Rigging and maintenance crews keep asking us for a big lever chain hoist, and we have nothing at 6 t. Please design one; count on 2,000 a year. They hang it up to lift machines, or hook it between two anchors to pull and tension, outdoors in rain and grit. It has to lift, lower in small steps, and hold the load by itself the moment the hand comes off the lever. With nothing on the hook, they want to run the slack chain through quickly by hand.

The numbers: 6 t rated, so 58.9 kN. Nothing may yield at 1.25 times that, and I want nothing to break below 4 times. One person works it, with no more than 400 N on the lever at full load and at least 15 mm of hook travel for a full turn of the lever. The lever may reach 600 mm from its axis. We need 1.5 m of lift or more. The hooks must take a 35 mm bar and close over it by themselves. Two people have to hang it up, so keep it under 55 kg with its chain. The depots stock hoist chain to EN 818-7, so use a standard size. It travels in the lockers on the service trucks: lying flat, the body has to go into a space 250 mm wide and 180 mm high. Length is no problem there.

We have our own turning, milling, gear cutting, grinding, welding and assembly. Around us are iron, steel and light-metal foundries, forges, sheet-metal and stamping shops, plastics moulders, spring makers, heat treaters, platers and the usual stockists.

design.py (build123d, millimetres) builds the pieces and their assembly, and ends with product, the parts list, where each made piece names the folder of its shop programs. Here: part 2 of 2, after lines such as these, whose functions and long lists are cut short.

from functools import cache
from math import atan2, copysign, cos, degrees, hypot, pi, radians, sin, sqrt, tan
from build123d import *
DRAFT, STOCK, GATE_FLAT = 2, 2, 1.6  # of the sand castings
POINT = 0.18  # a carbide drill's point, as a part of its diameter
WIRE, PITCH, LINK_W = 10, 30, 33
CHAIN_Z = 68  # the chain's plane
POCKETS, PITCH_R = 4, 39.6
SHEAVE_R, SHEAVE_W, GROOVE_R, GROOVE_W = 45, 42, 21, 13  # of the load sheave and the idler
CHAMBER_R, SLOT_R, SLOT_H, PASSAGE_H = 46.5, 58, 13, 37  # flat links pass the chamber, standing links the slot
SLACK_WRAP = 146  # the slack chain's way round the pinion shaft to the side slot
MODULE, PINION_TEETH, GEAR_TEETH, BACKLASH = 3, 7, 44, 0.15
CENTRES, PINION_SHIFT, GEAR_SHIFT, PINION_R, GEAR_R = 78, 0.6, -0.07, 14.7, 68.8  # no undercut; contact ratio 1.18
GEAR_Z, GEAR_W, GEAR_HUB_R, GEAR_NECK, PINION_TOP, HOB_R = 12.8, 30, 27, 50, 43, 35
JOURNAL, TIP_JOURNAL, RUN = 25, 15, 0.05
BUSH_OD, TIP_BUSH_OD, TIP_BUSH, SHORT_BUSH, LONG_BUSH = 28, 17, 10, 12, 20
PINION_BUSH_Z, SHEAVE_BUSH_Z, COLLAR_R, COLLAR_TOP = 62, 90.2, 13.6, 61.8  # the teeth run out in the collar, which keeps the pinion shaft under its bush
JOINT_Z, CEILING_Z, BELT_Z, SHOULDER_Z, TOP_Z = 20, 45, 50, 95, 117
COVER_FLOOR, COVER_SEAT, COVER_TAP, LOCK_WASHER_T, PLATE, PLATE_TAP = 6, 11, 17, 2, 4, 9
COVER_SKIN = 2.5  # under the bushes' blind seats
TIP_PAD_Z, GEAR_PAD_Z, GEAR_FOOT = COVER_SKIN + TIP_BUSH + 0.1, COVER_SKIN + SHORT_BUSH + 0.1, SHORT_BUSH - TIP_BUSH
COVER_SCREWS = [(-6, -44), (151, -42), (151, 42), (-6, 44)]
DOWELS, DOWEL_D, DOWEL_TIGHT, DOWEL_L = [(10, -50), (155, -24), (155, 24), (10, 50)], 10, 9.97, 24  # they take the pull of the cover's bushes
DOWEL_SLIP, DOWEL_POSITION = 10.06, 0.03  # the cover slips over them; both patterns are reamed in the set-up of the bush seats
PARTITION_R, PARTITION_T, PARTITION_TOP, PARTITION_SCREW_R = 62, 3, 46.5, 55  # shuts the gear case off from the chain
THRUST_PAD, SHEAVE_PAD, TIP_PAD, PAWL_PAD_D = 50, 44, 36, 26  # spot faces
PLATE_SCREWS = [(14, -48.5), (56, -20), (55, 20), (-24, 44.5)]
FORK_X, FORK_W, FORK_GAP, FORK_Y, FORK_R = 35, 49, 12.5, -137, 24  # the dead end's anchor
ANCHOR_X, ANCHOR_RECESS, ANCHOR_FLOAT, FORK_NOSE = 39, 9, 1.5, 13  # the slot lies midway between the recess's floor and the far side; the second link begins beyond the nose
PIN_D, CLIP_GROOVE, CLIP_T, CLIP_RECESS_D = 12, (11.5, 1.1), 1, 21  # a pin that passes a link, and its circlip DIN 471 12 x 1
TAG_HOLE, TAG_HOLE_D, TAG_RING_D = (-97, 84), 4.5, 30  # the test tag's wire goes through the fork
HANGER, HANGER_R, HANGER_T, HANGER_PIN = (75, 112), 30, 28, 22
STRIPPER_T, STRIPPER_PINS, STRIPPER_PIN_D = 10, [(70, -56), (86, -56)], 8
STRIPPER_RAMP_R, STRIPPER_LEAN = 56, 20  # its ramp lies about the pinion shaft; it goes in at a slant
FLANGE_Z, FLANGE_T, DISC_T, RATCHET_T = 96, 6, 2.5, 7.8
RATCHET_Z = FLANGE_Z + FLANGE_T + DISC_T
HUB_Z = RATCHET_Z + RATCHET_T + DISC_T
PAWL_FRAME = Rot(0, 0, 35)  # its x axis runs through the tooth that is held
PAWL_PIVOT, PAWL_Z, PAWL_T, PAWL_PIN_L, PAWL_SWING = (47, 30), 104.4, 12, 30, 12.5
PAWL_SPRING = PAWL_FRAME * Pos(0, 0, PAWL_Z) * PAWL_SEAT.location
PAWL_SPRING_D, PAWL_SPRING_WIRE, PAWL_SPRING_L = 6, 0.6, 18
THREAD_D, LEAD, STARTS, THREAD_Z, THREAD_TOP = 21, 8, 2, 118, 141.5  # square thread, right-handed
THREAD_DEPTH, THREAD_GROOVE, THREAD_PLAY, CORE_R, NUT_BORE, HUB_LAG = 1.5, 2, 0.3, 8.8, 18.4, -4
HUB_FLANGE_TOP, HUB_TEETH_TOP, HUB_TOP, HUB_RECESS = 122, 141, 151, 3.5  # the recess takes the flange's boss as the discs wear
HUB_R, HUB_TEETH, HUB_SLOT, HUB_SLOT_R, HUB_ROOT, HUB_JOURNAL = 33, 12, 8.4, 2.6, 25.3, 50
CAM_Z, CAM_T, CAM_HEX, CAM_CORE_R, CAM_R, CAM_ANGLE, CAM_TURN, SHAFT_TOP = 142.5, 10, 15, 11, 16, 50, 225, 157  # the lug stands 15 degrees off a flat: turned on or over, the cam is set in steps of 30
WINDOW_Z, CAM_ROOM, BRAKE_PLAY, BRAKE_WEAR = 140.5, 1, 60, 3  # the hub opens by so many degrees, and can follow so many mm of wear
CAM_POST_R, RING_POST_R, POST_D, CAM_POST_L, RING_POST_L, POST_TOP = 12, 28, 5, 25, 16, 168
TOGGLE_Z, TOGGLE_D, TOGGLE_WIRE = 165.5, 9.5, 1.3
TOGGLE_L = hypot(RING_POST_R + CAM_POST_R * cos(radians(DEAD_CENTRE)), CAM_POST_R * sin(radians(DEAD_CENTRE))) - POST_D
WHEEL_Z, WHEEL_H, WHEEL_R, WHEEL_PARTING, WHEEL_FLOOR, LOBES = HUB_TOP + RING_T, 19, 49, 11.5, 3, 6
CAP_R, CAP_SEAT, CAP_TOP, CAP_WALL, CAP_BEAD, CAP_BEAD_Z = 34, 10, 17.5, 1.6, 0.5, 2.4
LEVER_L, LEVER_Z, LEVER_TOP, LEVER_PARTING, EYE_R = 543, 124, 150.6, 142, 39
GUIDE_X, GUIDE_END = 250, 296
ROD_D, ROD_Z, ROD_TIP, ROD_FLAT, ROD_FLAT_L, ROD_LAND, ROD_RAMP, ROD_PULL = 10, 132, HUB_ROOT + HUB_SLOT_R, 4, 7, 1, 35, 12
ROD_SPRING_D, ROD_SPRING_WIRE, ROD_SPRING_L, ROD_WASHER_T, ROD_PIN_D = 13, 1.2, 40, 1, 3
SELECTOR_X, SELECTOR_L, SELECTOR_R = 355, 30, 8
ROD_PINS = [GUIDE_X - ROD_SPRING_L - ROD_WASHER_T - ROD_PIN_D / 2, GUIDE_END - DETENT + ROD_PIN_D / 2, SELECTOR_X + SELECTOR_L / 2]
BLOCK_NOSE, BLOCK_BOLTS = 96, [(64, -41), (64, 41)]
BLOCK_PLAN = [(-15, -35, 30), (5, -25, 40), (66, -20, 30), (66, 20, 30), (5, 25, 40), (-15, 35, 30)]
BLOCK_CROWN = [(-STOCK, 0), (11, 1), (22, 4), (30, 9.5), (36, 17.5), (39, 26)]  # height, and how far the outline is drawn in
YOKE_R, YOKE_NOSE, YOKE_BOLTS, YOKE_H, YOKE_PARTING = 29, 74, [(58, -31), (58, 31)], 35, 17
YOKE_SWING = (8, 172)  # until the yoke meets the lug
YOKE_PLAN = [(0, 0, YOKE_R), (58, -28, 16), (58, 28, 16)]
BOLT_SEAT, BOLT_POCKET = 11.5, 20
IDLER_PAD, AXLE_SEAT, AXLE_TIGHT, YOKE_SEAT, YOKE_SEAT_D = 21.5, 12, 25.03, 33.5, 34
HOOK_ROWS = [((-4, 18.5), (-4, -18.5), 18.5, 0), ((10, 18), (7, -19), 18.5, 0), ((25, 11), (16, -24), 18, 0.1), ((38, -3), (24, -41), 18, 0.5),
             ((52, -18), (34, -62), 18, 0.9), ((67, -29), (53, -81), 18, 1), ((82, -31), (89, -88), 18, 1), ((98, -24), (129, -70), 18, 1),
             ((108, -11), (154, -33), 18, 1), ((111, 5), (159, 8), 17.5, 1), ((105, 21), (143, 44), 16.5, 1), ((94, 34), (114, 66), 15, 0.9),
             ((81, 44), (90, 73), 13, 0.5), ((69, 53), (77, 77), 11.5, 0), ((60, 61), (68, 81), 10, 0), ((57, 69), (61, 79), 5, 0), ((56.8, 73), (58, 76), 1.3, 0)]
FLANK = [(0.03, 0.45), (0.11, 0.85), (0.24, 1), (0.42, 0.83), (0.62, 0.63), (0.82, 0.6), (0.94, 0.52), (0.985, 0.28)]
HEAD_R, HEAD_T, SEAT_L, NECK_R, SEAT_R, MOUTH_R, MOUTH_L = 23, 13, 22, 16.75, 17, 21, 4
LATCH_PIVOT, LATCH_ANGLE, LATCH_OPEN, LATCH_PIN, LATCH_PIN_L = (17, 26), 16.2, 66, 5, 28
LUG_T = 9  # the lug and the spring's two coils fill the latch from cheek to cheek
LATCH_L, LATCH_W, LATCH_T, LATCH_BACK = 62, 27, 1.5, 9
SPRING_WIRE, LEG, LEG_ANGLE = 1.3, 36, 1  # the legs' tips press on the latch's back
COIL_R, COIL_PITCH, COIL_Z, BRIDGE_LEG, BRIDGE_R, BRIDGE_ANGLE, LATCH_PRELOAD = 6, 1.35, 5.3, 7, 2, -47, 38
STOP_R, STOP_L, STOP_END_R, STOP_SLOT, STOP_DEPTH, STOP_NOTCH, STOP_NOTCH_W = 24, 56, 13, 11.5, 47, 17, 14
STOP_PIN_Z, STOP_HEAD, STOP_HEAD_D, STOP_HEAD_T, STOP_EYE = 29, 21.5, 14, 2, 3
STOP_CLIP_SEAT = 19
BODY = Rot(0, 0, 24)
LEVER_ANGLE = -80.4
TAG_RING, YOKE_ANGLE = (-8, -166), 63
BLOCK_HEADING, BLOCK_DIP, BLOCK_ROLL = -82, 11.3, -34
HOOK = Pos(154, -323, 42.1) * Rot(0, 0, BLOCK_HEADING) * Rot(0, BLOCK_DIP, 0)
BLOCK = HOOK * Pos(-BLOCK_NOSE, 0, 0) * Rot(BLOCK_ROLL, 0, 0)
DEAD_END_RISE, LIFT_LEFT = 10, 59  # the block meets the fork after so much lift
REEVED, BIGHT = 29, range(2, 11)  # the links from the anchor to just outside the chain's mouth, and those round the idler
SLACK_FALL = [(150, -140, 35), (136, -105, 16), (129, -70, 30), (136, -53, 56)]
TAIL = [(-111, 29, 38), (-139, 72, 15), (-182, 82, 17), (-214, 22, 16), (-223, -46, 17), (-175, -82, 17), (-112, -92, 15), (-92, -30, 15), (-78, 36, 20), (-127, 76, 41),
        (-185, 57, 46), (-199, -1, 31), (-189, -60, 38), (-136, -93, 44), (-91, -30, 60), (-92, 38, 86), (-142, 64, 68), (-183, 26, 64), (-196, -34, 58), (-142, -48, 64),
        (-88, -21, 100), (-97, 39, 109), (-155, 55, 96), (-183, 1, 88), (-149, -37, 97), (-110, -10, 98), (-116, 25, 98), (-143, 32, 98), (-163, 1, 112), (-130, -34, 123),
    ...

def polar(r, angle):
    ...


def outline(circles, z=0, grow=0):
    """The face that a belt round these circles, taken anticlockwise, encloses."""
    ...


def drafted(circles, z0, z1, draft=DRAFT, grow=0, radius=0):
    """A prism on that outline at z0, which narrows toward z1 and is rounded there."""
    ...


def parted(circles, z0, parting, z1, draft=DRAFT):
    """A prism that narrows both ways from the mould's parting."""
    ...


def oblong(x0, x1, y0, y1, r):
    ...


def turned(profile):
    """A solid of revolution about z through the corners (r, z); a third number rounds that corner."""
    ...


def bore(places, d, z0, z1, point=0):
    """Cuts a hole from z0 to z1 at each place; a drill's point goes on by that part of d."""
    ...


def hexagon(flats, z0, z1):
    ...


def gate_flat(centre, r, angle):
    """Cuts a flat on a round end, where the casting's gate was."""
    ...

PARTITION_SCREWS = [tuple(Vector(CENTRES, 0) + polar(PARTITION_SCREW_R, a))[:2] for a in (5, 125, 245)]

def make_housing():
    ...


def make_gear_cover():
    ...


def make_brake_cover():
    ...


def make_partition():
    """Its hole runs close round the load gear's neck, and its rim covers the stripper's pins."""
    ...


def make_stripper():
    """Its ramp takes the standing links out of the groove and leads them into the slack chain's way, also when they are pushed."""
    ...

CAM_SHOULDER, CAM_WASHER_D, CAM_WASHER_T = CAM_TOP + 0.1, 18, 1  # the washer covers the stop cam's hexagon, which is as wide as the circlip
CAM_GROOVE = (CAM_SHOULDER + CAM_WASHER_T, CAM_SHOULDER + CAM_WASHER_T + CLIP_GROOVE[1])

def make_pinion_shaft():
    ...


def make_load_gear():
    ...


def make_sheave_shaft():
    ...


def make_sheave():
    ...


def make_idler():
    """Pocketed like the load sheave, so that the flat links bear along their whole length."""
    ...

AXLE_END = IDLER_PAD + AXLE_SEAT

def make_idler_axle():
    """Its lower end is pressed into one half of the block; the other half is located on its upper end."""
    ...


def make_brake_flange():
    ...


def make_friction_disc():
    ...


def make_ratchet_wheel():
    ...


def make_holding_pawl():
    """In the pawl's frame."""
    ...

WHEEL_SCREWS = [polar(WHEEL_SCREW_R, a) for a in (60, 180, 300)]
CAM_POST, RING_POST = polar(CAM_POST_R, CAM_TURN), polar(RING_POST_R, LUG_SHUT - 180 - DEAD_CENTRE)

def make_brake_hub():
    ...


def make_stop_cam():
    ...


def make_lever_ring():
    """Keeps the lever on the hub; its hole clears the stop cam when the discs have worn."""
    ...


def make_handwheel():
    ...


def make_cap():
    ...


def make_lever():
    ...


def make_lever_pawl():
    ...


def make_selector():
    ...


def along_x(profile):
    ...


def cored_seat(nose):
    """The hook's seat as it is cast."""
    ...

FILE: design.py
def hook_seat(nose, bolts):
    """Machines the joint face, the seat of the hook's head and the bolts' holes."""
    shoulder, back = nose - SEAT_L, nose - SEAT_L - HEAD_T - 1
    add(Box(400, 400, 10, align=(Align.CENTER, Align.CENTER, Align.MAX), mode=Mode.PRIVATE), mode=Mode.SUBTRACT)
    add(along_x([(0, back), (HEAD_R + 1, back), (HEAD_R + 1, shoulder), (SEAT_R, shoulder), (SEAT_R, nose - MOUTH_L), (MOUTH_R, nose - MOUTH_L), (MOUTH_R, nose + 1), (0, nose + 1)]), mode=Mode.SUBTRACT)
    bore(bolts, 8.5, 0, BOLT_SEAT)
    bore(bolts, BOLT_POCKET, BOLT_SEAT, 50)


def block_cores():
    """The room of the idler and the chain, and the hook's seat."""
    with BuildPart() as room:
        for r, depth in (SLOT_R + 0.7, SLOT_H / 2 + 2), (CHAMBER_R + 1.4, SHEAVE_W / 2 + 2):
            add(drafted([(-50, 0, r), (0, 0, r)], -STOCK - 10, depth, radius=2.5))
        add(drafted(oblong(-90, -23.5, -70, 70, 3), -STOCK - 10, SLOT_H / 2 + 2))
        add(turned([(0, IDLER_PAD - STOCK), (22, IDLER_PAD - STOCK), (24, SHEAVE_W / 2 + 3), (0, SHEAVE_W / 2 + 3)]), mode=Mode.SUBTRACT)
    return room.part, cored_seat(BLOCK_NOSE)


def block_casting():
    with BuildPart() as half:
        loft([outline(BLOCK_PLAN, z, -inset) for z, inset in BLOCK_CROWN])
    return half.part


def make_block_half():
    with BuildPart() as half:
        add(block_casting())
        add(block_cores(), mode=Mode.SUBTRACT)
        hook_seat(BLOCK_NOSE, BLOCK_BOLTS)
        bore([(0, 0)], THRUST_PAD, 0, IDLER_PAD)
        bore([(0, 0)], JOURNAL, 0, AXLE_END)
    return half.part


@cache
def yoke_casting():
    with BuildPart() as half:
        add(parted(YOKE_PLAN, -STOCK, YOKE_PARTING, YOKE_H))
        fillet(half.edges().group_by(Axis.Z)[-1], 4)
        add(drafted(oblong(-50, HANGER_R + 3, -70, 70, 5), -STOCK, HANGER_T / 2 + 1.5, radius=2), mode=Mode.SUBTRACT)
        add(cored_seat(YOKE_NOSE), mode=Mode.SUBTRACT)
    return half.part


def make_yoke_half():
    with BuildPart() as half:
        add(yoke_casting())
        hook_seat(YOKE_NOSE, YOKE_BOLTS)
        bore([(0, 0)], HANGER_PIN + 0.2, 0, YOKE_H)
        bore([(0, 0)], YOKE_SEAT_D, YOKE_SEAT, YOKE_H)
        gate_flat((0, 0), YOKE_R, 180)
    return half.part


def hook_section(inner, outer, thick, hollow):
    """Round at the neck and the tip, with a thick seat and a thin back between."""
    a, across, up = Vector(inner), Vector(outer) - Vector(inner), Vector(0, 0, thick)
    shape = [((1 - cos(t)) / 2 * (1 - hollow) + u * hollow, sin(t) * (1 - hollow) + v * hollow) for t, (u, v) in zip((pi * k / 9 for k in range(1, 9)), FLANK)]
    lean = across.normalized() * thick * 0.12
    return Wire([Edge.make_spline([a, *(a + across * u + up * (v * side) for u, v in shape), a + across], [(lean + up * side).normalized() * 3 * thick / 9, (lean - up * side).normalized() * 2.5 * thick / 9],
                                  parameters=list(range(10)), scale=False) for side in (1, -1)])


@cache
def hook_forging():
    x0, x1, r = -SEAT_L - HEAD_T - 1.5, -SEAT_L + 1.5, HEAD_R + 1.5
    with BuildPart() as hook:
        add(Solid.make_loft([hook_section(*row) for row in HOOK_ROWS]))
        add(along_x([(0, x0 - 3), (r, x0 - 3), (r, x1 - 1), (NECK_R + 2.2, x1 + 3, 3), (NECK_R + 2.2, -4), (NECK_R, -2), (0, -2)]) & parted(oblong(x0 - 2.2, 10, -40, 40, 5), -30, 0, 30, 5))
        add(parted([(LATCH_PIVOT[0] - 2, 8, 9), (*LATCH_PIVOT, 6.5)], -LUG_T / 2, 0, LUG_T / 2, 6))
    return hook.part


HOOK_END, NECK_FILLET = -SEAT_L - HEAD_T, 2
HOOK_NECK = [(NECK_R - 2.5, -SEAT_L, NECK_FILLET), (NECK_R, 7 - SEAT_L), (NECK_R, -3, NECK_FILLET)]  # relieved under the head


def make_hook():
    with BuildPart() as hook:
        add(hook_forging())
        add(along_x([(0, HOOK_END - 10), (0, HOOK_END), (HEAD_R - 1, HOOK_END), (HEAD_R, HOOK_END + 1), (HEAD_R, -SEAT_L), *HOOK_NECK, (30, -3), (30, HOOK_END - 10)]), mode=Mode.SUBTRACT)
        bore([LATCH_PIVOT], LATCH_PIN, -LUG_T, LUG_T)
    return hook.part


def latch_cheek():
    with BuildSketch() as cheek:
        with BuildLine():
            Polyline((LATCH_L, 1), (LATCH_L, LATCH_BACK), (-7, LATCH_BACK), (-7, 0))
            ThreePointArc((-7, 0), (-3, -6.3), (4, -5.7))
            Polyline((4, -5.7), (16, -2), (33, -6), (LATCH_L, 1))
        make_face()
        fillet([v for v in cheek.vertices() if 10 < v.X < 40], 20)
        Circle(LATCH_PIN / 2 + 0.2, mode=Mode.SUBTRACT)
    return cheek.face()


def latch_cutouts():
    with BuildSketch() as cutouts:
        with Locations((16, 0)):
            RectangleRounded(13, 12, 2)  # window
        with Locations((LATCH_L + 4, 0)):
            Circle(8)  # notch for the hook's tip
    return cutouts.sketch


def make_latch():
    with BuildPart() as latch:
        with BuildSketch(Plane.YZ.offset(-10)):
            with Locations((LATCH_BACK, 0)):
                RectangleRounded(40, LATCH_W, 2 * LATCH_T, align=(Align.MAX, Align.CENTER))
            with Locations((LATCH_BACK - LATCH_T, 0)):
                RectangleRounded(40, LATCH_W - 2 * LATCH_T, LATCH_T, align=(Align.MAX, Align.CENTER), mode=Mode.SUBTRACT)
        extrude(amount=LATCH_L + 10)
        extrude(latch_cheek(), LATCH_W, both=True, mode=Mode.INTERSECT)
        with BuildSketch(Plane.XZ):
            add(latch_cutouts())
        extrude(amount=-LATCH_BACK, mode=Mode.SUBTRACT)
    return latch.part


COIL_TURN = 4 * 360 + 180 + BRIDGE_ANGLE - LEG_ANGLE
COIL_AT = Vector(COIL_R - (SPRING_WIRE + LATCH_PIN) / 2 - 0.05, 0)  # the coils bear on the pin


def latch_spring_wire():
    """Points along one half of the wire, from the bridge, which lies across the hook's lug, to the tip of the leg."""
    start, out = COIL_AT + polar(COIL_R, BRIDGE_ANGLE - 90), Vector(polar(1, BRIDGE_ANGLE))
    bend = [start + out * (BRIDGE_LEG + BRIDGE_R * cos(t)) + Vector(0, 0, COIL_Z - BRIDGE_R + BRIDGE_R * sin(t)) for t in (0, pi / 4, pi / 2)]
    coil = [COIL_AT + (*polar(COIL_R, BRIDGE_ANGLE - 90 - COIL_TURN * k / 48), COIL_Z + COIL_PITCH * COIL_TURN / 360 * k / 48) for k in range(49)]
    return bend, coil, coil[-1] + Vector(polar(LEG, LEG_ANGLE))


def make_latch_spring():
    """A double spring, with a coil on each side of the hook's lug. Each is wound up by the preload between the bridge and its leg: together 3.4 N at the latch's tip."""
    bend, coil, tip = latch_spring_wire()
    with BuildPart() as spring:
        with BuildLine():
            ThreePointArc(*bend)
            run = Line(bend[-1], coil[0])
            leg = Line(coil[-1], tip)
            Spline(*coil, tangents=[run % 1, leg % 0], tangent_scalars=[1, 1])
            Line(bend[0], (bend[0].X, bend[0].Y, 0))
        with BuildSketch(Plane(tip, z_dir=tip - coil[-1])):
            Circle(SPRING_WIRE / 2)
        sweep()
        mirror(about=Plane.XY)
    return spring.part


def headed_pin(d, grip, groove_d, groove_w, head=3, head_t=4):
    """Under the head at z = 0, with a circlip's groove (DIN 471) beyond the grip."""
    r, end = d / 2, grip + groove_w + 3
    return [(0, -head_t), (r + head, -head_t), (r + head, 0), (r, 0), (r, grip), (groove_d / 2, grip), (groove_d / 2, grip + groove_w), (r, grip + groove_w), (r, end - 1), (r - 1, end), (0, end)]


ANCHOR_PIN = (PIN_D, FORK_W - ANCHOR_RECESS + ANCHOR_FLOAT, *CLIP_GROOVE)  # the float allows for the fork's cast sides

YOKE_PIN = (HANGER_PIN, 2 * YOKE_SEAT + 0.5, 21, 1.3)
STOP_PIN = (PIN_D, STOP_HEAD + STOP_CLIP_SEAT + 0.5, *CLIP_GROOVE, (STOP_HEAD_D - PIN_D) / 2, STOP_HEAD_T)

def make_anchor_pin():
    return turned(headed_pin(*ANCHOR_PIN))


def make_hanger_pin():
    return turned(headed_pin(*YOKE_PIN))


def make_end_stop():
    """A buffer round the stop pin; about z, with the chain's last link in the slot and the one before it in the notch."""
    with BuildPart() as stop:
        with BuildSketch(Plane.XZ):
            with BuildLine():
                Polyline((STOP_END_R, 0), (0, 0), (0, STOP_L), (STOP_END_R, STOP_L))
                ThreePointArc((STOP_END_R, 0), (STOP_R, STOP_L / 2), (STOP_END_R, STOP_L))
            make_face()
        revolve(axis=Axis.Z)
        with BuildSketch():
            SlotOverall(LINK_W + 3, STOP_SLOT)
        extrude(amount=STOP_DEPTH, mode=Mode.SUBTRACT)
        Box(STOP_NOTCH_W, 2 * STOP_R, 2 * STOP_NOTCH, mode=Mode.SUBTRACT)
        with Locations(Plane.XZ):
            bore([(0, STOP_PIN_Z)], PIN_D + 0.2, -STOP_R - 1, STOP_R + 1)
            bore([(0, STOP_PIN_Z)], CLIP_RECESS_D, -STOP_CLIP_SEAT, -STOP_R - 1)
            bore([(0, STOP_PIN_Z)], STOP_HEAD_D + 0.5, STOP_HEAD, STOP_R + 1)
    return stop.part


def make_stop_pin():
    """Longer than the chain's way is high: it lands across the mouth if the tail runs out under load and the buffer gives."""
    with BuildPart() as pin:
        add(turned(headed_pin(*STOP_PIN)))
        bore([(0, 0)], STOP_EYE, -STOP_HEAD_T, 0, POINT)
    return pin.part


# ---------------------------------------------------------------- bought parts
@cache
def link_places():
    """Each link, from the dead end to the tail: x along the chain, z square to the link."""
    at = lambda frame, x, y, z=0: (frame * Pos(x, y, z)).position
    plane, slack = BODY * Pos(0, 0, CHAIN_Z), CENTRES - PITCH_R
    dead, leave = plane * Pos(ANCHOR_X, FORK_Y) * Rot(-DEAD_END_RISE, 0, 0), plane * Rot(0, 0, -SLACK_WRAP)
    with BuildLine() as way:
        anchor = Line(at(dead, 0, 21), at(dead, 0, -PITCH))
        idler = ThreePointArc(at(BLOCK, 0, -PITCH_R), at(BLOCK, PITCH_R, 0), at(BLOCK, 0, PITCH_R))
        dead_fall = Line(at(BLOCK, -PITCH, -PITCH_R), idler @ 0)
        Spline(anchor @ 1, dead_fall @ 0, tangents=[anchor % 1, dead_fall % 0])
        fall = Line(idler @ 1, at(BLOCK, -35, PITCH_R))
        mouth = Line(at(plane, CENTRES + PITCH_R, -64), at(plane, CENTRES + PITCH_R, 0))
        Spline(fall @ 1, *SLACK_FALL, mouth @ 0, tangents=[fall % 1, mouth % 0])
        ThreePointArc(mouth @ 1, at(plane, CENTRES, PITCH_R), at(plane, slack, 0))
        ThreePointArc(at(plane, slack, 0), at(plane, 0, -slack), at(leave, slack, 0))
        out = Line(at(leave, slack, 0), at(leave, slack, -55))
        heap = Spline(out @ 1, *TAIL, tangents=[out % 1, (Vector(TAIL[-1]) - Vector(TAIL[-2])).normalized()], tangent_scalars=[1, 1])
    path = Wire(way.edges())
    length, tail = path.length, path.length - heap.length
    point = lambda s: path.position_at(min(s, length) / length)
    sag = lambda s, reach: (point(s - reach) + point(s + reach)) / 2 - point(s)
    places, s = [], 21 + PITCH / 2 - PIN_D / 2
    while s < length - PITCH / 2:
        chord = point(s + PITCH / 2) - point(s - PITCH / 2)
        along, near = chord.normalized(), (point(s) - BLOCK.position).length
        roll = min(35 + 22 * sin(s / 70), (s - tail) / 4) if s > tail else BLOCK_ROLL * max(0, min(1, (115 - near) / 60)) * (1 if along.Y < 0 else -1)
        up = BLOCK.z_axis.direction if near < 55 else Vector(0, 0, 1).rotate(Axis((0, 0, 0), along), roll)
        side = up.cross(along).normalized()
        normal = along.cross(side) if len(places) % 2 else side
        across = normal.cross(along)
        step = PITCH + 1.5 * (PITCH - chord.length)  # a link spans a bend
        centre = point(s) + normal * sag(s, step * 2 / 3).dot(normal) + across * sag(s, step / 3).dot(across)
        places.append(Plane(centre, along, normal).location)
        s += PITCH + 1.5 * (PITCH - (point(s + PITCH) - point(s)).length) - 0.05
    return places


def make_chain(places):
    r = (LINK_W - WIRE) / 2
    with BuildPart() as link:
        with BuildSketch(mode=Mode.PRIVATE) as loop:
            SlotOverall(PITCH + WIRE, 2 * r)
        with BuildSketch(Plane.YZ):
            with Locations((r, 0)):
                Circle(WIRE / 2)
        sweep(path=loop.wire())
    return Part([link.part.solid().moved(place) for place in places])


def pocket_angle(frame):
    """How a sheave about that frame's z stands, to hold the flat link that lies deepest in it."""
    centres = [(frame.inverse() * place).position for place in link_places()[::2]]
    held = min(centres, key=lambda c: c.length)
    return degrees(atan2(held.Y, held.X))


def make_tube(outer, inner, length):
    return turned([(inner / 2, 0), (outer / 2, 0), (outer / 2, length), (inner / 2, length)])


def make_dowel(length):
    return turned([(0, 0), (DOWEL_D / 2 - 0.6, 0), (DOWEL_D / 2, 1.5), (DOWEL_D / 2, length - 1), (DOWEL_D / 2 - 0.6, length), (0, length)])


def make_post(length):
    """A grooved pin with a neck for the spring's hook; its top is at z = 0."""
    r, neck = POST_D / 2, TOGGLE_Z - POST_TOP
    return turned([(0, -length), (r - 0.4, -length), (r, 1 - length), (r, neck - 0.8), (1.4, neck - 0.8), (1.4, neck + 0.8), (r, neck + 0.8), (r, 0), (0, 0)])


def make_cap_screw(d, length, head):
    with BuildPart() as screw:
        add(turned([(0, -length), (d / 2 - 0.6, -length), (d / 2, 0.6 - length), (d / 2, 0), (head / 2, 0), (head / 2, 0.9 * d), (head / 2 - 0.1 * d, d), (0, d)]))
        add(hexagon(0.75 * d, 0.45 * d, d), mode=Mode.SUBTRACT)
    return screw.part


def make_sunk_screw(d, length):
    with BuildPart() as screw:
        add(turned([(0, -length), (d / 2 - 0.6, -length), (d / 2, 0.6 - length), (d / 2, -0.62 * d), (1.12 * d, 0), (0, 0)]))
        add(hexagon(0.63 * d, -0.4 * d, 0), mode=Mode.SUBTRACT)
    return screw.part


def make_set_screw():
    with BuildPart() as screw:
        add(turned([(0, -8), (3.4, -8), (4, -7.4), (4, 0), (0, 0)]))
        add(hexagon(4, -3, 0), mode=Mode.SUBTRACT)
    return screw.part


def make_lock_nut(d, flats, height):
    with BuildPart() as nut:
        add(hexagon(flats, 0, height))
        add(turned([(0, height), (0.47 * flats, height), (0.4 * flats, height + 0.3 * d), (0, height + 0.3 * d)]))
        bore([(0, 0)], d, 0, 2 * height)
    return nut.part


def make_circlip(groove_d, thick):
    with BuildPart() as clip:
        with BuildSketch():
            with Locations((0, 0.4)):
                Circle(groove_d * 0.55 + 1.2)
            with Locations((-3.2, -groove_d / 2 - 1), (3.2, -groove_d / 2 - 1)):
                Circle(2)
            Circle(groove_d / 2, mode=Mode.SUBTRACT)
            Rectangle(2.8, groove_d, align=(Align.CENTER, Align.MAX), mode=Mode.SUBTRACT)
        extrude(amount=thick)
    return clip.part


def make_tag_ring():
    with BuildPart() as ring:
        with BuildLine():
            coil = Helix(1.55, 3, TAG_RING_D / 2 - 0.75, center=(0, 0, 0.75))
        with BuildSketch(Plane(coil @ 0, z_dir=coil % 0)):
            Circle(0.75)
        sweep(is_frenet=True)
    return ring.part


if __name__ == "__main__":
    sheave_axis = BODY * Pos(CENTRES, 0)
    sheave_angle = pocket_angle(sheave_axis * Pos(0, 0, CHAIN_Z))
    sheave = sheave_axis * Rot(0, 0, sheave_angle)
    meshing, step = [BODY.orientation.Z + ((180 - sheave_angle) * GEAR_TEETH + 180 + 360 * k) / PINION_TEETH for k in range(PINION_TEETH)], 360 / HUB_TEETH
    slot_at = lambda angle: LEVER_ANGLE + step * round((angle - HUB_LAG - LEVER_ANGLE) / step)  # the hub stands with a slot at the lever's pawl
    pinion_angle = min(meshing, key=lambda angle: abs(angle - HUB_LAG - slot_at(angle)))
    pinion, hub_angle = Rot(0, 0, pinion_angle), slot_at(pinion_angle)
    hub, brake_play = Rot(0, 0, hub_angle), BRAKE_PLAY + pinion_angle - hub_angle - HUB_LAG
    cam_post, ring_post = (pinion * Pos(*CAM_POST, TOGGLE_Z)).position, (hub * Pos(*RING_POST, TOGGLE_Z)).position
    toggle = Plane((cam_post + ring_post) / 2, z_dir=ring_post - cam_post).location * Pos(0, 0, -TOGGLE_L / 2)
    lever = Rot(0, 0, LEVER_ANGLE)
    rod, pawl, pawl_spring = lever * Pos(0, 0, ROD_Z), BODY * PAWL_FRAME, BODY * PAWL_SPRING
    yoke = BODY * Pos(*HANGER, CHAIN_Z) * Rot(0, 0, YOKE_ANGLE)
    hooks = [HOOK, yoke * Pos(YOKE_NOSE, 0, 0)]
    latches = [place * Pos(*LATCH_PIVOT) * Rot(0, 0, LATCH_ANGLE) for place in hooks]
    anchor = BODY * Pos(FORK_X + FORK_W / 2, FORK_Y, CHAIN_Z) * Rot(0, -90, 0)
    hanger = yoke * Pos(0, 0, YOKE_SEAT) * Rot(180, 0, 0)
    stop = link_places()[-1] * Pos((PITCH - PIN_D) / 2 - 0.05 - STOP_PIN_Z, 0, 0) * Rot(0, 90, 0) * Rot(0, 0, -90)
    flip, bolts = Rot(180, 0, 0), [frame * Pos(*at) for frame, places in ((BLOCK, BLOCK_BOLTS), (yoke, YOKE_BOLTS)) for at in places]
    stop_pin, idler = stop * Pos(0, -STOP_HEAD, STOP_PIN_Z) * Rot(-90, 0, 0), BLOCK * Rot(0, 0, pocket_angle(BLOCK))
    clips = [anchor * Pos(0, 0, ANCHOR_PIN[1]), stop_pin * Pos(0, 0, STOP_PIN[1]), pinion * Pos(0, 0, CAM_GROOVE[0]) * Rot(0, 0, CAM_TURN - 90)]
    disc, block_half, yoke_half = make_friction_disc(), make_block_half(), make_yoke_half()
    hook, latch, latch_spring = make_hook(), make_latch(), make_latch_spring()

    assembly = Compound(children=[
        BODY * make_housing(),  # Housing-1
        BODY * make_gear_cover(),  # Gear cover-1
        BODY * Pos(0, 0, TOP_Z) * make_brake_cover(),  # Brake cover-1
        *[BODY * Pos(*at, COVER_SEAT - LOCK_WASHER_T) * flip * make_cap_screw(8, 25, 13) for at in COVER_SCREWS],  # Cover screw
        *[BODY * Pos(*at, COVER_SEAT) * flip * make_tube(12.7, 8.1, LOCK_WASHER_T) for at in COVER_SCREWS],  # Lock washer
        *[BODY * Pos(*at, JOINT_Z - DOWEL_L / 2) * make_dowel(DOWEL_L) for at in DOWELS],  # Dowel
        BODY * Pos(0, 0, PARTITION_TOP - PARTITION_T) * make_partition(),  # Partition-1
        *[BODY * place * make_sunk_screw(4, 10) for place in (*(Pos(*at, TOP_Z + PLATE) for at in PLATE_SCREWS), *(Pos(*at, PARTITION_TOP - PARTITION_T) * flip for at in PARTITION_SCREWS))],  # Plate screw
        Pos(0, 0, COVER_SKIN) * make_tube(TIP_BUSH_OD, TIP_JOURNAL, TIP_BUSH),  # Tip bush-1
        *[sheave_axis * Pos(0, 0, z) * make_tube(BUSH_OD, JOURNAL, SHORT_BUSH) for z in (COVER_SKIN, SHEAVE_BUSH_Z)],  # Short bush
        *[place * make_tube(BUSH_OD, JOURNAL, LONG_BUSH) for place in (Pos(0, 0, PINION_BUSH_Z), *(idler * side * Pos(0, 0, 0.5) for side in (Pos(), flip)))],  # Long bush
        BODY * Pos(0, 0, CHAIN_Z - STRIPPER_T / 2) * make_stripper(),  # Stripper-1
        *[BODY * Pos(*at, CHAIN_Z - 20) * make_tube(STRIPPER_PIN_D, 5, 40) for at in STRIPPER_PINS],  # Stripper pin
        pinion * make_pinion_shaft(),  # Pinion shaft-1
        sheave * Pos(0, 0, GEAR_Z + GEAR_FOOT) * make_sheave_shaft(),  # Sheave shaft-1
        sheave * Pos(0, 0, GEAR_Z) * make_load_gear(),  # Load gear-1
        sheave * Pos(0, 0, CHAIN_Z) * make_sheave(),  # Sheave-1
        pinion * Pos(0, 0, FLANGE_Z) * make_brake_flange(),  # Brake flange-1
        *[Pos(0, 0, z) * disc for z in (RATCHET_Z - DISC_T, HUB_Z - DISC_T)],  # Friction disc
        pawl * Pos(0, 0, RATCHET_Z) * make_ratchet_wheel(),  # Ratchet wheel-1
        pawl * Pos(0, 0, PAWL_Z) * make_holding_pawl(),  # Holding pawl-1
        pawl * Pos(*PAWL_PIVOT, TOP_Z - PAWL_PIN_L - 0.5) * make_dowel(PAWL_PIN_L),  # Pawl pin-1
        pawl_spring * make_tube(PAWL_SPRING_D, PAWL_SPRING_D - 2 * PAWL_SPRING_WIRE, PAWL_SPRING_L),  # Pawl spring-1
        pawl_spring * Pos(0, 0, PAWL_SPRING_L + 8) * make_set_screw(),  # Spring plug-1
        hub * make_brake_hub(),  # Brake hub-1
        pinion * Pos(0, 0, CAM_Z) * make_stop_cam(),  # Stop cam-1
        pinion * Pos(0, 0, CAM_SHOULDER) * make_tube(CAM_WASHER_D, PIN_D + 0.1, CAM_WASHER_T),  # Cam washer-1
        pinion * Pos(*CAM_POST, POST_TOP) * make_post(CAM_POST_L),  # Cam post-1
        hub * Pos(*RING_POST, POST_TOP) * make_post(RING_POST_L),  # Ring post-1
        toggle * make_tube(TOGGLE_D, TOGGLE_D - 2 * TOGGLE_WIRE, TOGGLE_L),  # Toggle spring-1
        hub * Pos(0, 0, HUB_TOP) * make_lever_ring(),  # Lever ring-1
        hub * Pos(0, 0, WHEEL_Z) * make_handwheel(),  # Handwheel-1
        *[hub * Pos(*at, WHEEL_Z + WHEEL_FLOOR) * make_cap_screw(4, 16, 7) for at in WHEEL_SCREWS],  # Wheel screw
        Pos(0, 0, WHEEL_Z + CAP_SEAT) * make_cap(),  # Cap-1
        lever * make_lever(),  # Lever-1
        rod * make_lever_pawl(),  # Lever pawl-1
        rod * Pos(GUIDE_X - ROD_SPRING_L, 0, 0) * Rot(0, 90, 0) * make_tube(ROD_SPRING_D, ROD_SPRING_D - 2 * ROD_SPRING_WIRE, ROD_SPRING_L),  # Lever spring-1
        rod * Pos(GUIDE_X - ROD_SPRING_L - ROD_WASHER_T, 0, 0) * Rot(0, 90, 0) * make_tube(16, ROD_D + 0.1, ROD_WASHER_T),  # Spring washer-1
        *[rod * Pos(x, 0, -8) * make_tube(ROD_PIN_D, 1.8, 16) for x in ROD_PINS],  # Rod pin
        rod * Pos(SELECTOR_X, 0, 0) * make_selector(),  # Selector-1
        make_chain([place for k, place in enumerate(link_places()) if k not in BIGHT]),  # Load chain-1
        make_chain([link_places()[k] for k in BIGHT]),  # Chain bight-1
        anchor * make_anchor_pin(),  # Anchor pin-1
        *[place * Pos(0, 0, 0.05) * make_circlip(CLIP_GROOVE[0], CLIP_T) for place in clips],  # Circlip
        stop * make_end_stop(),  # End stop-1
        stop_pin * make_stop_pin(),  # Stop pin-1
        *[BLOCK * side * block_half for side in (Pos(), flip)],  # Block half
        idler * make_idler(),  # Idler-1
        BLOCK * make_idler_axle(),  # Idler axle-1
        *[yoke * side * yoke_half for side in (Pos(), flip)],  # Yoke half
        *[place * Pos(0, 0, BOLT_SEAT) * make_cap_screw(8, 35, 13) for place in bolts],  # Bolt
        *[place * flip * Pos(0, 0, BOLT_SEAT) * make_lock_nut(8, 13, 6.8) for place in bolts],  # Lock nut
        hanger * make_hanger_pin(),  # Hanger pin-1
        hanger * Pos(0, 0, YOKE_PIN[1] + 0.05) * make_circlip(YOKE_PIN[2], 1.2),  # Hanger clip-1
        *[place * hook for place in hooks],  # Hook
        *[place * latch for place in latches],  # Latch
        *[place * latch_spring for place in latches],  # Latch spring
        *[place * Pos(0, 0, -LATCH_PIN_L / 2) * make_tube(LATCH_PIN, 3, LATCH_PIN_L) for place in latches],  # Latch pin
        Pos(*TAG_RING) * make_tag_ring(),  # Tag ring-1
    ])

    at = lambda frame, *point: tuple((frame * Pos(*point)).position)
    way = lambda frame, *vector: tuple((frame * Pos(*vector)).position - frame.position)
    copies = lambda name, *numbers: [f"{name}-{n}" for n in numbers]
    put = lambda names, side, travel: {"put": [names] if isinstance(names, str) else names, "from": side, "travel": travel}
    made = lambda name, material, finish, **more: {name: {"folder": name.lower().replace(" ", "_"), "material": material, "finish": finish, **more}}
    bought = lambda name, sold_as, material=None, finish="zinc steel": {name: {"bought": sold_as, "finish": finish, **({"material": material} if material else {})}}
    yellow, red, alloy, cased, lined = "#e6c229 paint", "#e5484a paint", "alloy steel 42CrMo4", "case-hardening steel 16MnCr5", "steel strip with sintered bronze and PTFE lining"
    iron, lining = "ductile iron", "bakelite"  # EN-GJS-500-7, and a resin-bonded brake lining with a friction of 0.3 or more

    up, down, hoisted = (0, 0, 1), (0, 0, -1), polar(-1, BLOCK_HEADING) + (0,)
    bridge, _, leg_tip = latch_spring_wire()
    chain = f"hoist load chain EN 818-7 grade T 10 x 30, {len(link_places())} links, zinc-plated"
    ferrule = at(Pos(*TAG_RING), *polar(TAG_RING_D / 2 - 1, -35), 18)
    sides, rating, stroke = ("bottom", "top"), 58900, 90

    product = {
        "name": "Lever chain hoist, 6 t", "yearly": 2000,
        "pieces": {
            **made("Housing", iron, yellow), **made("Gear cover", iron, yellow), **made("Brake cover", "mild steel S235", yellow), **made("Partition", "mild steel S235", "zinc steel"), **made("Stripper", "structural steel S355", "zinc steel"),
            **made("Pinion shaft", cased, "bright steel"), **made("Load gear", cased, "blackened steel"),
            **made("Sheave shaft", alloy, "bright steel"), **made("Idler", alloy, "blackened steel"), **made("Idler axle", alloy, "blackened steel"), **made("Sheave", alloy, "blackened steel"),
            **made("Brake flange", alloy, "bright steel"), **made("Friction disc", lining, "#4a3b2e plastic"), **made("Ratchet wheel", alloy, "bright steel"),
            **made("Holding pawl", alloy, "blackened steel"), **made("Pawl spring", "spring steel", "spring steel"),
            **made("Brake hub", alloy, "blackened steel"), **made("Toggle spring", "spring steel", "spring steel"),
            **made("Stop cam", alloy, "blackened steel"), **made("Lever ring", "structural steel S355", yellow), **made("Handwheel", "aluminium A356", red), **made("Cap", "PP", "#e6c229 plastic"),
            **made("Lever", iron, yellow), **made("Lever pawl", alloy, "blackened steel"), **made("Lever spring", "spring steel", "spring steel"), **made("Selector", "aluminium A356", red),
            **made("Anchor pin", alloy, "blackened steel"), **made("Hanger pin", alloy, "blackened steel"), **made("End stop", "PA6", "#e4d6b8 plastic"), **made("Stop pin", alloy, "zinc steel"),
            **made("Block half", iron, yellow), **made("Yoke half", iron, yellow), **made("Hook", alloy, yellow), **made("Latch", "steel DC01", yellow), **made("Latch spring", "spring steel", yellow, flexible=True),
            **bought("Load chain", chain, "alloy steel"), **bought("Chain bight", chain, "alloy steel"),
            **bought("Tip bush", "wrapped composite bush 15 x 17 x 10", lined, "bronze"), **bought("Short bush", "wrapped composite bush 25 x 28 x 12", lined, "bronze"), **bought("Long bush", "wrapped composite bush 25 x 28 x 20", lined, "bronze"),
            **bought("Dowel", "hardened dowel pin ISO 8734 10 x 24", "hardened steel", "bright steel"), **bought("Pawl pin", "hardened dowel pin ISO 8734 10 x 30", "hardened steel", "bright steel"),
            **bought("Stripper pin", "slotted spring pin ISO 8752 8 x 40", "spring steel", "blackened steel"), **bought("Rod pin", "slotted spring pin ISO 8752 3 x 16", "spring steel", "blackened steel"),
            **bought("Latch pin", "slotted spring pin ISO 8752 5 x 28", "spring steel"), **bought("Lock washer", "spring lock washer M8, DIN 7980, square section, 8.1 x 12.7 x 2", "spring steel"),
            **bought("Circlip", "shaft circlip DIN 471 12 x 1", "spring steel", "blackened steel"), **bought("Hanger clip", "shaft circlip DIN 471 22 x 1.2", "spring steel", "blackened steel"),
            **bought("Spring washer", "shim ring 10 x 16 x 1, steel, DIN 988", "steel", "bright steel"), **bought("Tag ring", f"coiled tag ring {TAG_RING_D}, three turns of 1.5 wire", "spring steel"),
            **bought("Cam washer", "shim ring 12 x 18 x 1, steel, DIN 988", "steel", "bright steel"),
            **bought("Cover screw", "ISO4762 M8x25"), **bought("Plate screw", "ISO10642 M4x10"), **bought("Wheel screw", "ISO4762 M4x16"), **bought("Spring plug", "ISO4026 M8x8"),
            **bought("Cam post", f"grooved pin with neck DIN 1469 C {POST_D} x {CAM_POST_L}", "steel"), **bought("Ring post", f"grooved pin with neck DIN 1469 C {POST_D} x {RING_POST_L}", "steel"),
            **bought("Bolt", "ISO4762 M8x35"), **bought("Lock nut", "ISO7040 M8")},
        "bodies": {
            "frame": ["Housing-1"],
            "pinion": ["Pinion shaft-1", "Brake flange-1", "Stop cam-1", "Cam washer-1", "Cam post-1", "Circlip-3", *copies("Friction disc", 1, 2)],  # the discs lie loose on the flange's boss
            "ratchet": ["Ratchet wheel-1"], "holding pawl": ["Holding pawl-1"],
            "hub": ["Brake hub-1", "Lever ring-1", "Ring post-1", "Toggle spring-1", "Handwheel-1", "Cap-1", *copies("Wheel screw", 1, 2, 3)],
            "lever": ["Lever-1", "Lever spring-1"], "rod": ["Lever pawl-1", "Selector-1", "Spring washer-1", *copies("Rod pin", 1, 2, 3)],
            "sheave": ["Sheave shaft-1", "Load gear-1", "Sheave-1"],
            "block": ["Chain bight-1", *copies("Block half", 1, 2), "Idler axle-1", *copies("Bolt", 1, 2), *copies("Lock nut", 1, 2)],
            "idler": ["Idler-1", *copies("Long bush", 2, 3)],
            "yoke": [*copies("Yoke half", 1, 2), *copies("Bolt", 3, 4), *copies("Lock nut", 3, 4)], "hanger pin": ["Hanger pin-1", "Hanger clip-1"],
            **{f"{side} hook": [f"Hook-{n}", f"Latch pin-{n}"] for n, side in enumerate(sides, 1)},
            **{f"{side} latch": [f"Latch-{n}", f"Latch spring-{n}"] for n, side in enumerate(sides, 1)}},
        "joins": [*[[name, "Housing-1", "press"] for name in ("Long bush-1", "Short bush-2", *copies("Dowel", 1, 2, 3, 4), *copies("Stripper pin", 1, 2), "Pawl pin-1")],
                  *[[name, "Gear cover-1", "press"] for name in ("Tip bush-1", "Short bush-1")], *[[name, "Idler-1", "press"] for name in copies("Long bush", 2, 3)], ["Idler axle-1", "Block half-2", "press"],
                  *[[name, "Stripper-1", "press"] for name in copies("Stripper pin", 1, 2)], *[[f"Latch pin-{n}", f"Hook-{n}", "press"] for n in (1, 2)],
                  ["Cam post-1", "Stop cam-1", "press"], ["Ring post-1", "Lever ring-1", "press"],
                  *[[name, "Lever pawl-1", "press"] for name in copies("Rod pin", 1, 2, 3)], ["Rod pin-3", "Selector-1", "press"],
                  *[[name, "Housing-1", "glue"] for name in ("Spring plug-1", *copies("Plate screw", *range(1, 8)))], *[[name, "Brake hub-1", "glue"] for name in copies("Wheel screw", 1, 2, 3)],  # thread-locking compound
                  ["Cap-1", "Handwheel-1", "snap"], ["Hanger clip-1", "Hanger pin-1", "snap"], *[[f"Circlip-{n}", name, "snap"] for n, name in enumerate(("Anchor pin-1", "Stop pin-1", "Pinion shaft-1"), 1)],
                  ["Load chain-1", "Anchor pin-1", "linked"], ["Load chain-1", "Stop pin-1", "linked"]],
        "joints": [
            {"name": "drive", "type": "hinge", "on": "frame", "moves": "pinion", "at": (0, 0, CHAIN_Z), "axis": down, "holds_by": ["Holding pawl-1", "Ratchet wheel-1"]},
            {"name": "slip", "type": "hinge", "on": "pinion", "moves": "ratchet", "at": (0, 0, RATCHET_Z), "axis": down, "holds_by": ["Friction disc-1", "Ratchet wheel-1"]},
            {"name": "click", "type": "hinge", "on": "frame", "moves": "holding pawl", "at": at(pawl, *PAWL_PIVOT, PAWL_Z), "axis": up, "range": [0, PAWL_SWING]},
            {"name": "brake", "type": "screw", "on": "pinion", "moves": "hub", "at": (0, 0, HUB_Z), "axis": up, "pitch": LEAD, "range": [0, brake_play], "holds_by": "load"},
            {"name": "swing", "type": "hinge", "on": "hub", "moves": "lever", "at": (0, 0, HUB_TEETH_TOP), "axis": up, "holds_by": "hand"},
            {"name": "selector", "type": "turn-slide", "on": "lever", "moves": "rod", "at": at(rod, GUIDE_X, 0, 0), "axis": way(rod, 1, 0, 0), "range": {"slide": [0, ROD_PULL], "turn": [0, 180]}, "after": {"selector.slide": ROD_PULL}},
            {"name": "sheave", "type": "hinge", "on": "frame", "moves": "sheave", "at": at(sheave, 0, 0, CHAIN_Z), "axis": up},
            # The block hangs in its chain, free to swing, and goes down until the end stop meets the housing
            {"name": "lift", "type": "slide", "on": "frame", "moves": "block", "at": at(BLOCK, 0, 0, 0), "axis": hoisted, "range": [-(len(link_places()) - REEVED) * PITCH / 2, LIFT_LEFT]},
            {"name": "idler", "type": "hinge", "on": "block", "moves": "idler", "at": at(BLOCK, 0, 0, 0), "axis": way(BLOCK, 0, 0, 1)},
            {"name": "hanger", "type": "hinge", "on": "frame", "moves": "yoke", "at": at(yoke, 0, 0, 0), "axis": up, "range": [YOKE_SWING[0] - YOKE_ANGLE, YOKE_SWING[1] - YOKE_ANGLE], "holds_by": "load"},
            {"name": "hanger pin", "type": "hinge", "on": "yoke", "moves": "hanger pin", "at": at(yoke, 0, 0, 0), "axis": up},
            *[{"name": f"{side} swivel", "type": "hinge", "on": holder, "moves": f"{side} hook", "at": at(place, -10, 0, 0), "axis": way(place, 1, 0, 0), "holds_by": "load"} for side, holder, place in zip(sides, ("block", "yoke"), hooks)],
            *[{"name": f"{side} latch", "type": "hinge", "on": f"{side} hook", "moves": f"{side} latch", "at": at(place, 0, 0, 0), "axis": way(place, 0, 0, -1), "range": [0, LATCH_OPEN]} for side, place in zip(sides, latches)]],
        "stops": [{"joint": "brake", "at": brake_play, "between": ["Brake hub-1", "Stop cam-1"]}, {"joint": "brake", "at": 0, "between": ["Brake hub-1", "Friction disc-2"]},
                  *[{"joint": f"{side} latch", "at": 0, "between": [f"Latch-{n}", f"Hook-{n}"]} for n, side in enumerate(sides, 1)]],
        "couples": [{"follows": "sheave", "drive": "drive", "ratio": PINION_TEETH / GEAR_TEETH, "between": ["Load gear-1", "Pinion shaft-1"]},
                    {"follows": "lift", "drive": "sheave", "ratio": POCKETS * PITCH / 360, "between": ["Chain bight-1", "Sheave-1"], "belt": "Load chain-1"},
                    {"follows": "idler", "drive": "lift", "ratio": 180 / POCKETS / PITCH, "between": ["Idler-1", "Load chain-1"], "belt": "Chain bight-1"}],
        "followers": [{"joint": "click", "between": ["Holding pawl-1", "Ratchet wheel-1"], "toward": -1}, {"joint": "selector.slide", "between": ["Lever pawl-1", "Brake hub-1"], "toward": -1}],
        "springs": [{"copy": "Pawl spring-1", "from": ["holding pawl", at(pawl_spring, 0, 0, 0)], "to": ["frame", at(pawl_spring, 0, 0, PAWL_SPRING_L)]},
                    {"copy": "Toggle spring-1", "from": ["pinion", at(toggle, 0, 0, 0)], "to": ["hub", at(toggle, 0, 0, TOGGLE_L)]},
                    {"copy": "Lever spring-1", "from": ["rod", at(rod, GUIDE_X - ROD_SPRING_L, 0, 0)], "to": ["lever", at(rod, GUIDE_X, 0, 0)]},
                    *[{"copy": f"Latch spring-{n}", "from": [f"{side} hook", at(place, bridge[0].X, bridge[0].Y, 0)], "to": [f"{side} latch", at(place, *leg_tip)]} for n, (side, place) in enumerate(zip(sides, latches), 1)]],
        "cables": [{"d": 1.5, "finish": "stainless steel", "through": [["frame", at(BODY, FORK_X - FORK_W / 2 + 1, *TAG_HOLE), way(BODY, -1, -0.8, -0.5)], ["frame", ferrule, down]]},
                   {"d": 4, "finish": "stainless steel", "through": [["frame", ferrule, down], ["frame", (*ferrule[:2], 3), down]]}],
        "order": [
            put("Housing-1", up, 0), put("Pawl pin-1", up, 40), put(["Long bush-1", "Short bush-2", *copies("Dowel", 1, 2, 3, 4)], down, 95),
            put("Sheave-1", down, 75), put("Stripper-1", way(BODY, *polar(1, STRIPPER_LEAN - 90), 0), 160), put(copies("Stripper pin", 1, 2), down, 70),
            put("Partition-1", down, 45), put(copies("Plate screw", 5, 6, 7), down, 50), put("Sheave shaft-1", down, 110), put("Pinion shaft-1", down, 170), put("Load gear-1", down, 50),
            {"group": "cover", "steps": [put("Gear cover-1", up, 0), put(["Tip bush-1", "Short bush-1"], up, 25)]}, put("@cover", down, 25),  # packed with grease
            put(copies("Lock washer", 1, 2, 3, 4), down, 15), put(copies("Cover screw", 1, 2, 3, 4), down, 40),
            *[put(name, up, 80) for name in ("Brake flange-1", "Friction disc-1", "Ratchet wheel-1", "Friction disc-2", "Holding pawl-1")],
            *[put(name, way(pawl_spring, 0, 0, 1), 50) for name in ("Pawl spring-1", "Spring plug-1")],
            {**put("Brake hub-1", up, 56), "lead": LEAD, "at": (0, 0, HUB_Z)}, put("Brake cover-1", up, 60), put(copies("Plate screw", 1, 2, 3, 4), up, 20),
            {"group": "lever", "steps": [put("Lever-1", up, 0), put("Lever spring-1", down, 25), put("Spring washer-1", down, 25), put("Selector-1", down, 25),
                                         put("Lever pawl-1", way(rod, -1, 0, 0), 430), put(copies("Rod pin", 1, 2, 3), down, 25)]},
            put("@lever", up, 55), *[put(name, up, 30) for name in ("Stop cam-1", "Cam washer-1", "Circlip-3", "Cam post-1", "Lever ring-1", "Ring post-1", "Handwheel-1", copies("Wheel screw", 1, 2, 3), "Toggle spring-1", "Cap-1")],
            *[{"group": f"{side} hook", "steps": [put(f"Hook-{n}", up, 0), put(f"Latch spring-{n}", way(place, 1, 0, 0), 12), {**put(f"Latch-{n}", way(place, -1, 2, 0), 40), "turn": {"at": at(place, 0, 0, 0), "axis": way(place, 0, 0, -1), "angle": 25}}, put(f"Latch pin-{n}", way(place, 0, 0, 1), 35)]}
              for n, (side, place) in enumerate(zip(sides, latches), 1)],
            {"group": "yoke", "steps": [put("Yoke half-2", up, 0), put("@top hook", up, 50), put("Yoke half-1", up, 40), put(copies("Bolt", 3, 4), up, 60), put(copies("Lock nut", 3, 4), down, 25)]},
            put("@yoke", way(yoke, 1, 0, 0), 70), put("Hanger pin-1", up, 75), put("Hanger clip-1", down, 10),
            {"group": "idler", "steps": [put("Idler-1", up, 0), put("Long bush-2", way(BLOCK, 0, 0, 1), 25), put("Long bush-3", way(BLOCK, 0, 0, -1), 25)]},
            {"group": "block", "steps": [put("Block half-2", up, 0), *[put(name, way(BLOCK, 0, 0, 1), 80) for name in ("Idler axle-1", "@idler", "@bottom hook", "Block half-1", copies("Bolt", 1, 2))],
                                         put(copies("Lock nut", 1, 2), way(BLOCK, 0, 0, -1), 30)]},
            put("@block", way(BLOCK, 1, 0, 0), 100), {"put": ["Load chain-1", "Chain bight-1"], "in_place": "threaded"},
            put("Anchor pin-1", way(anchor, 0, 0, -1), 50), put("Circlip-1", way(anchor, 0, 0, 1), 15),
            put("End stop-1", way(stop, 0, 0, 1), 45), put("Stop pin-1", way(stop, 0, -1, 0), 50), put("Circlip-2", way(stop, 0, 1, 0), 10), put("Tag ring-1", up, 10)],
        "show": [{"move": {"bottom latch": LATCH_OPEN}, "seconds": 0.6}, {"move": {"bottom latch": 0}, "seconds": 0.3},
                 *[move for k in (1, 2, 3) for move in ({"move": {"swing": stroke * k}, "seconds": 0.7}, {"move": {"drive": stroke * k}, "seconds": 1})]],
        "carries": [{"on": ["Hook-1"], "newtons": rating, "way": way(HOOK, 1, 0, 0)}],
        "spec": {"work": [{"drive": "drive", "by": "arm", "out": "lift", "newtons": rating}],
                 "loads": [{"on": "Hook-2", "newtons": rating, "way": way(yoke, 1, 0, 0), "at": at(hooks[1], HOOK_ROWS[9][0][0], 0, 0)},
                           {"on": "Lever-1", "newtons": 420, "way": way(lever, 0, -1, 0), "at": at(lever, LEVER_L - 50, 0, LEVER_PARTING)}]},
        "tolerances": {name: {"features": [{"at": (*place, JOINT_Z + side * DOWEL_L / 4), "size": "H7", "position": DOWEL_POSITION} for place in DOWELS]} for name, side in (("Housing", 1), ("Gear cover", -1))},
        "stands": False, "mounted": ["Hook-2"]}
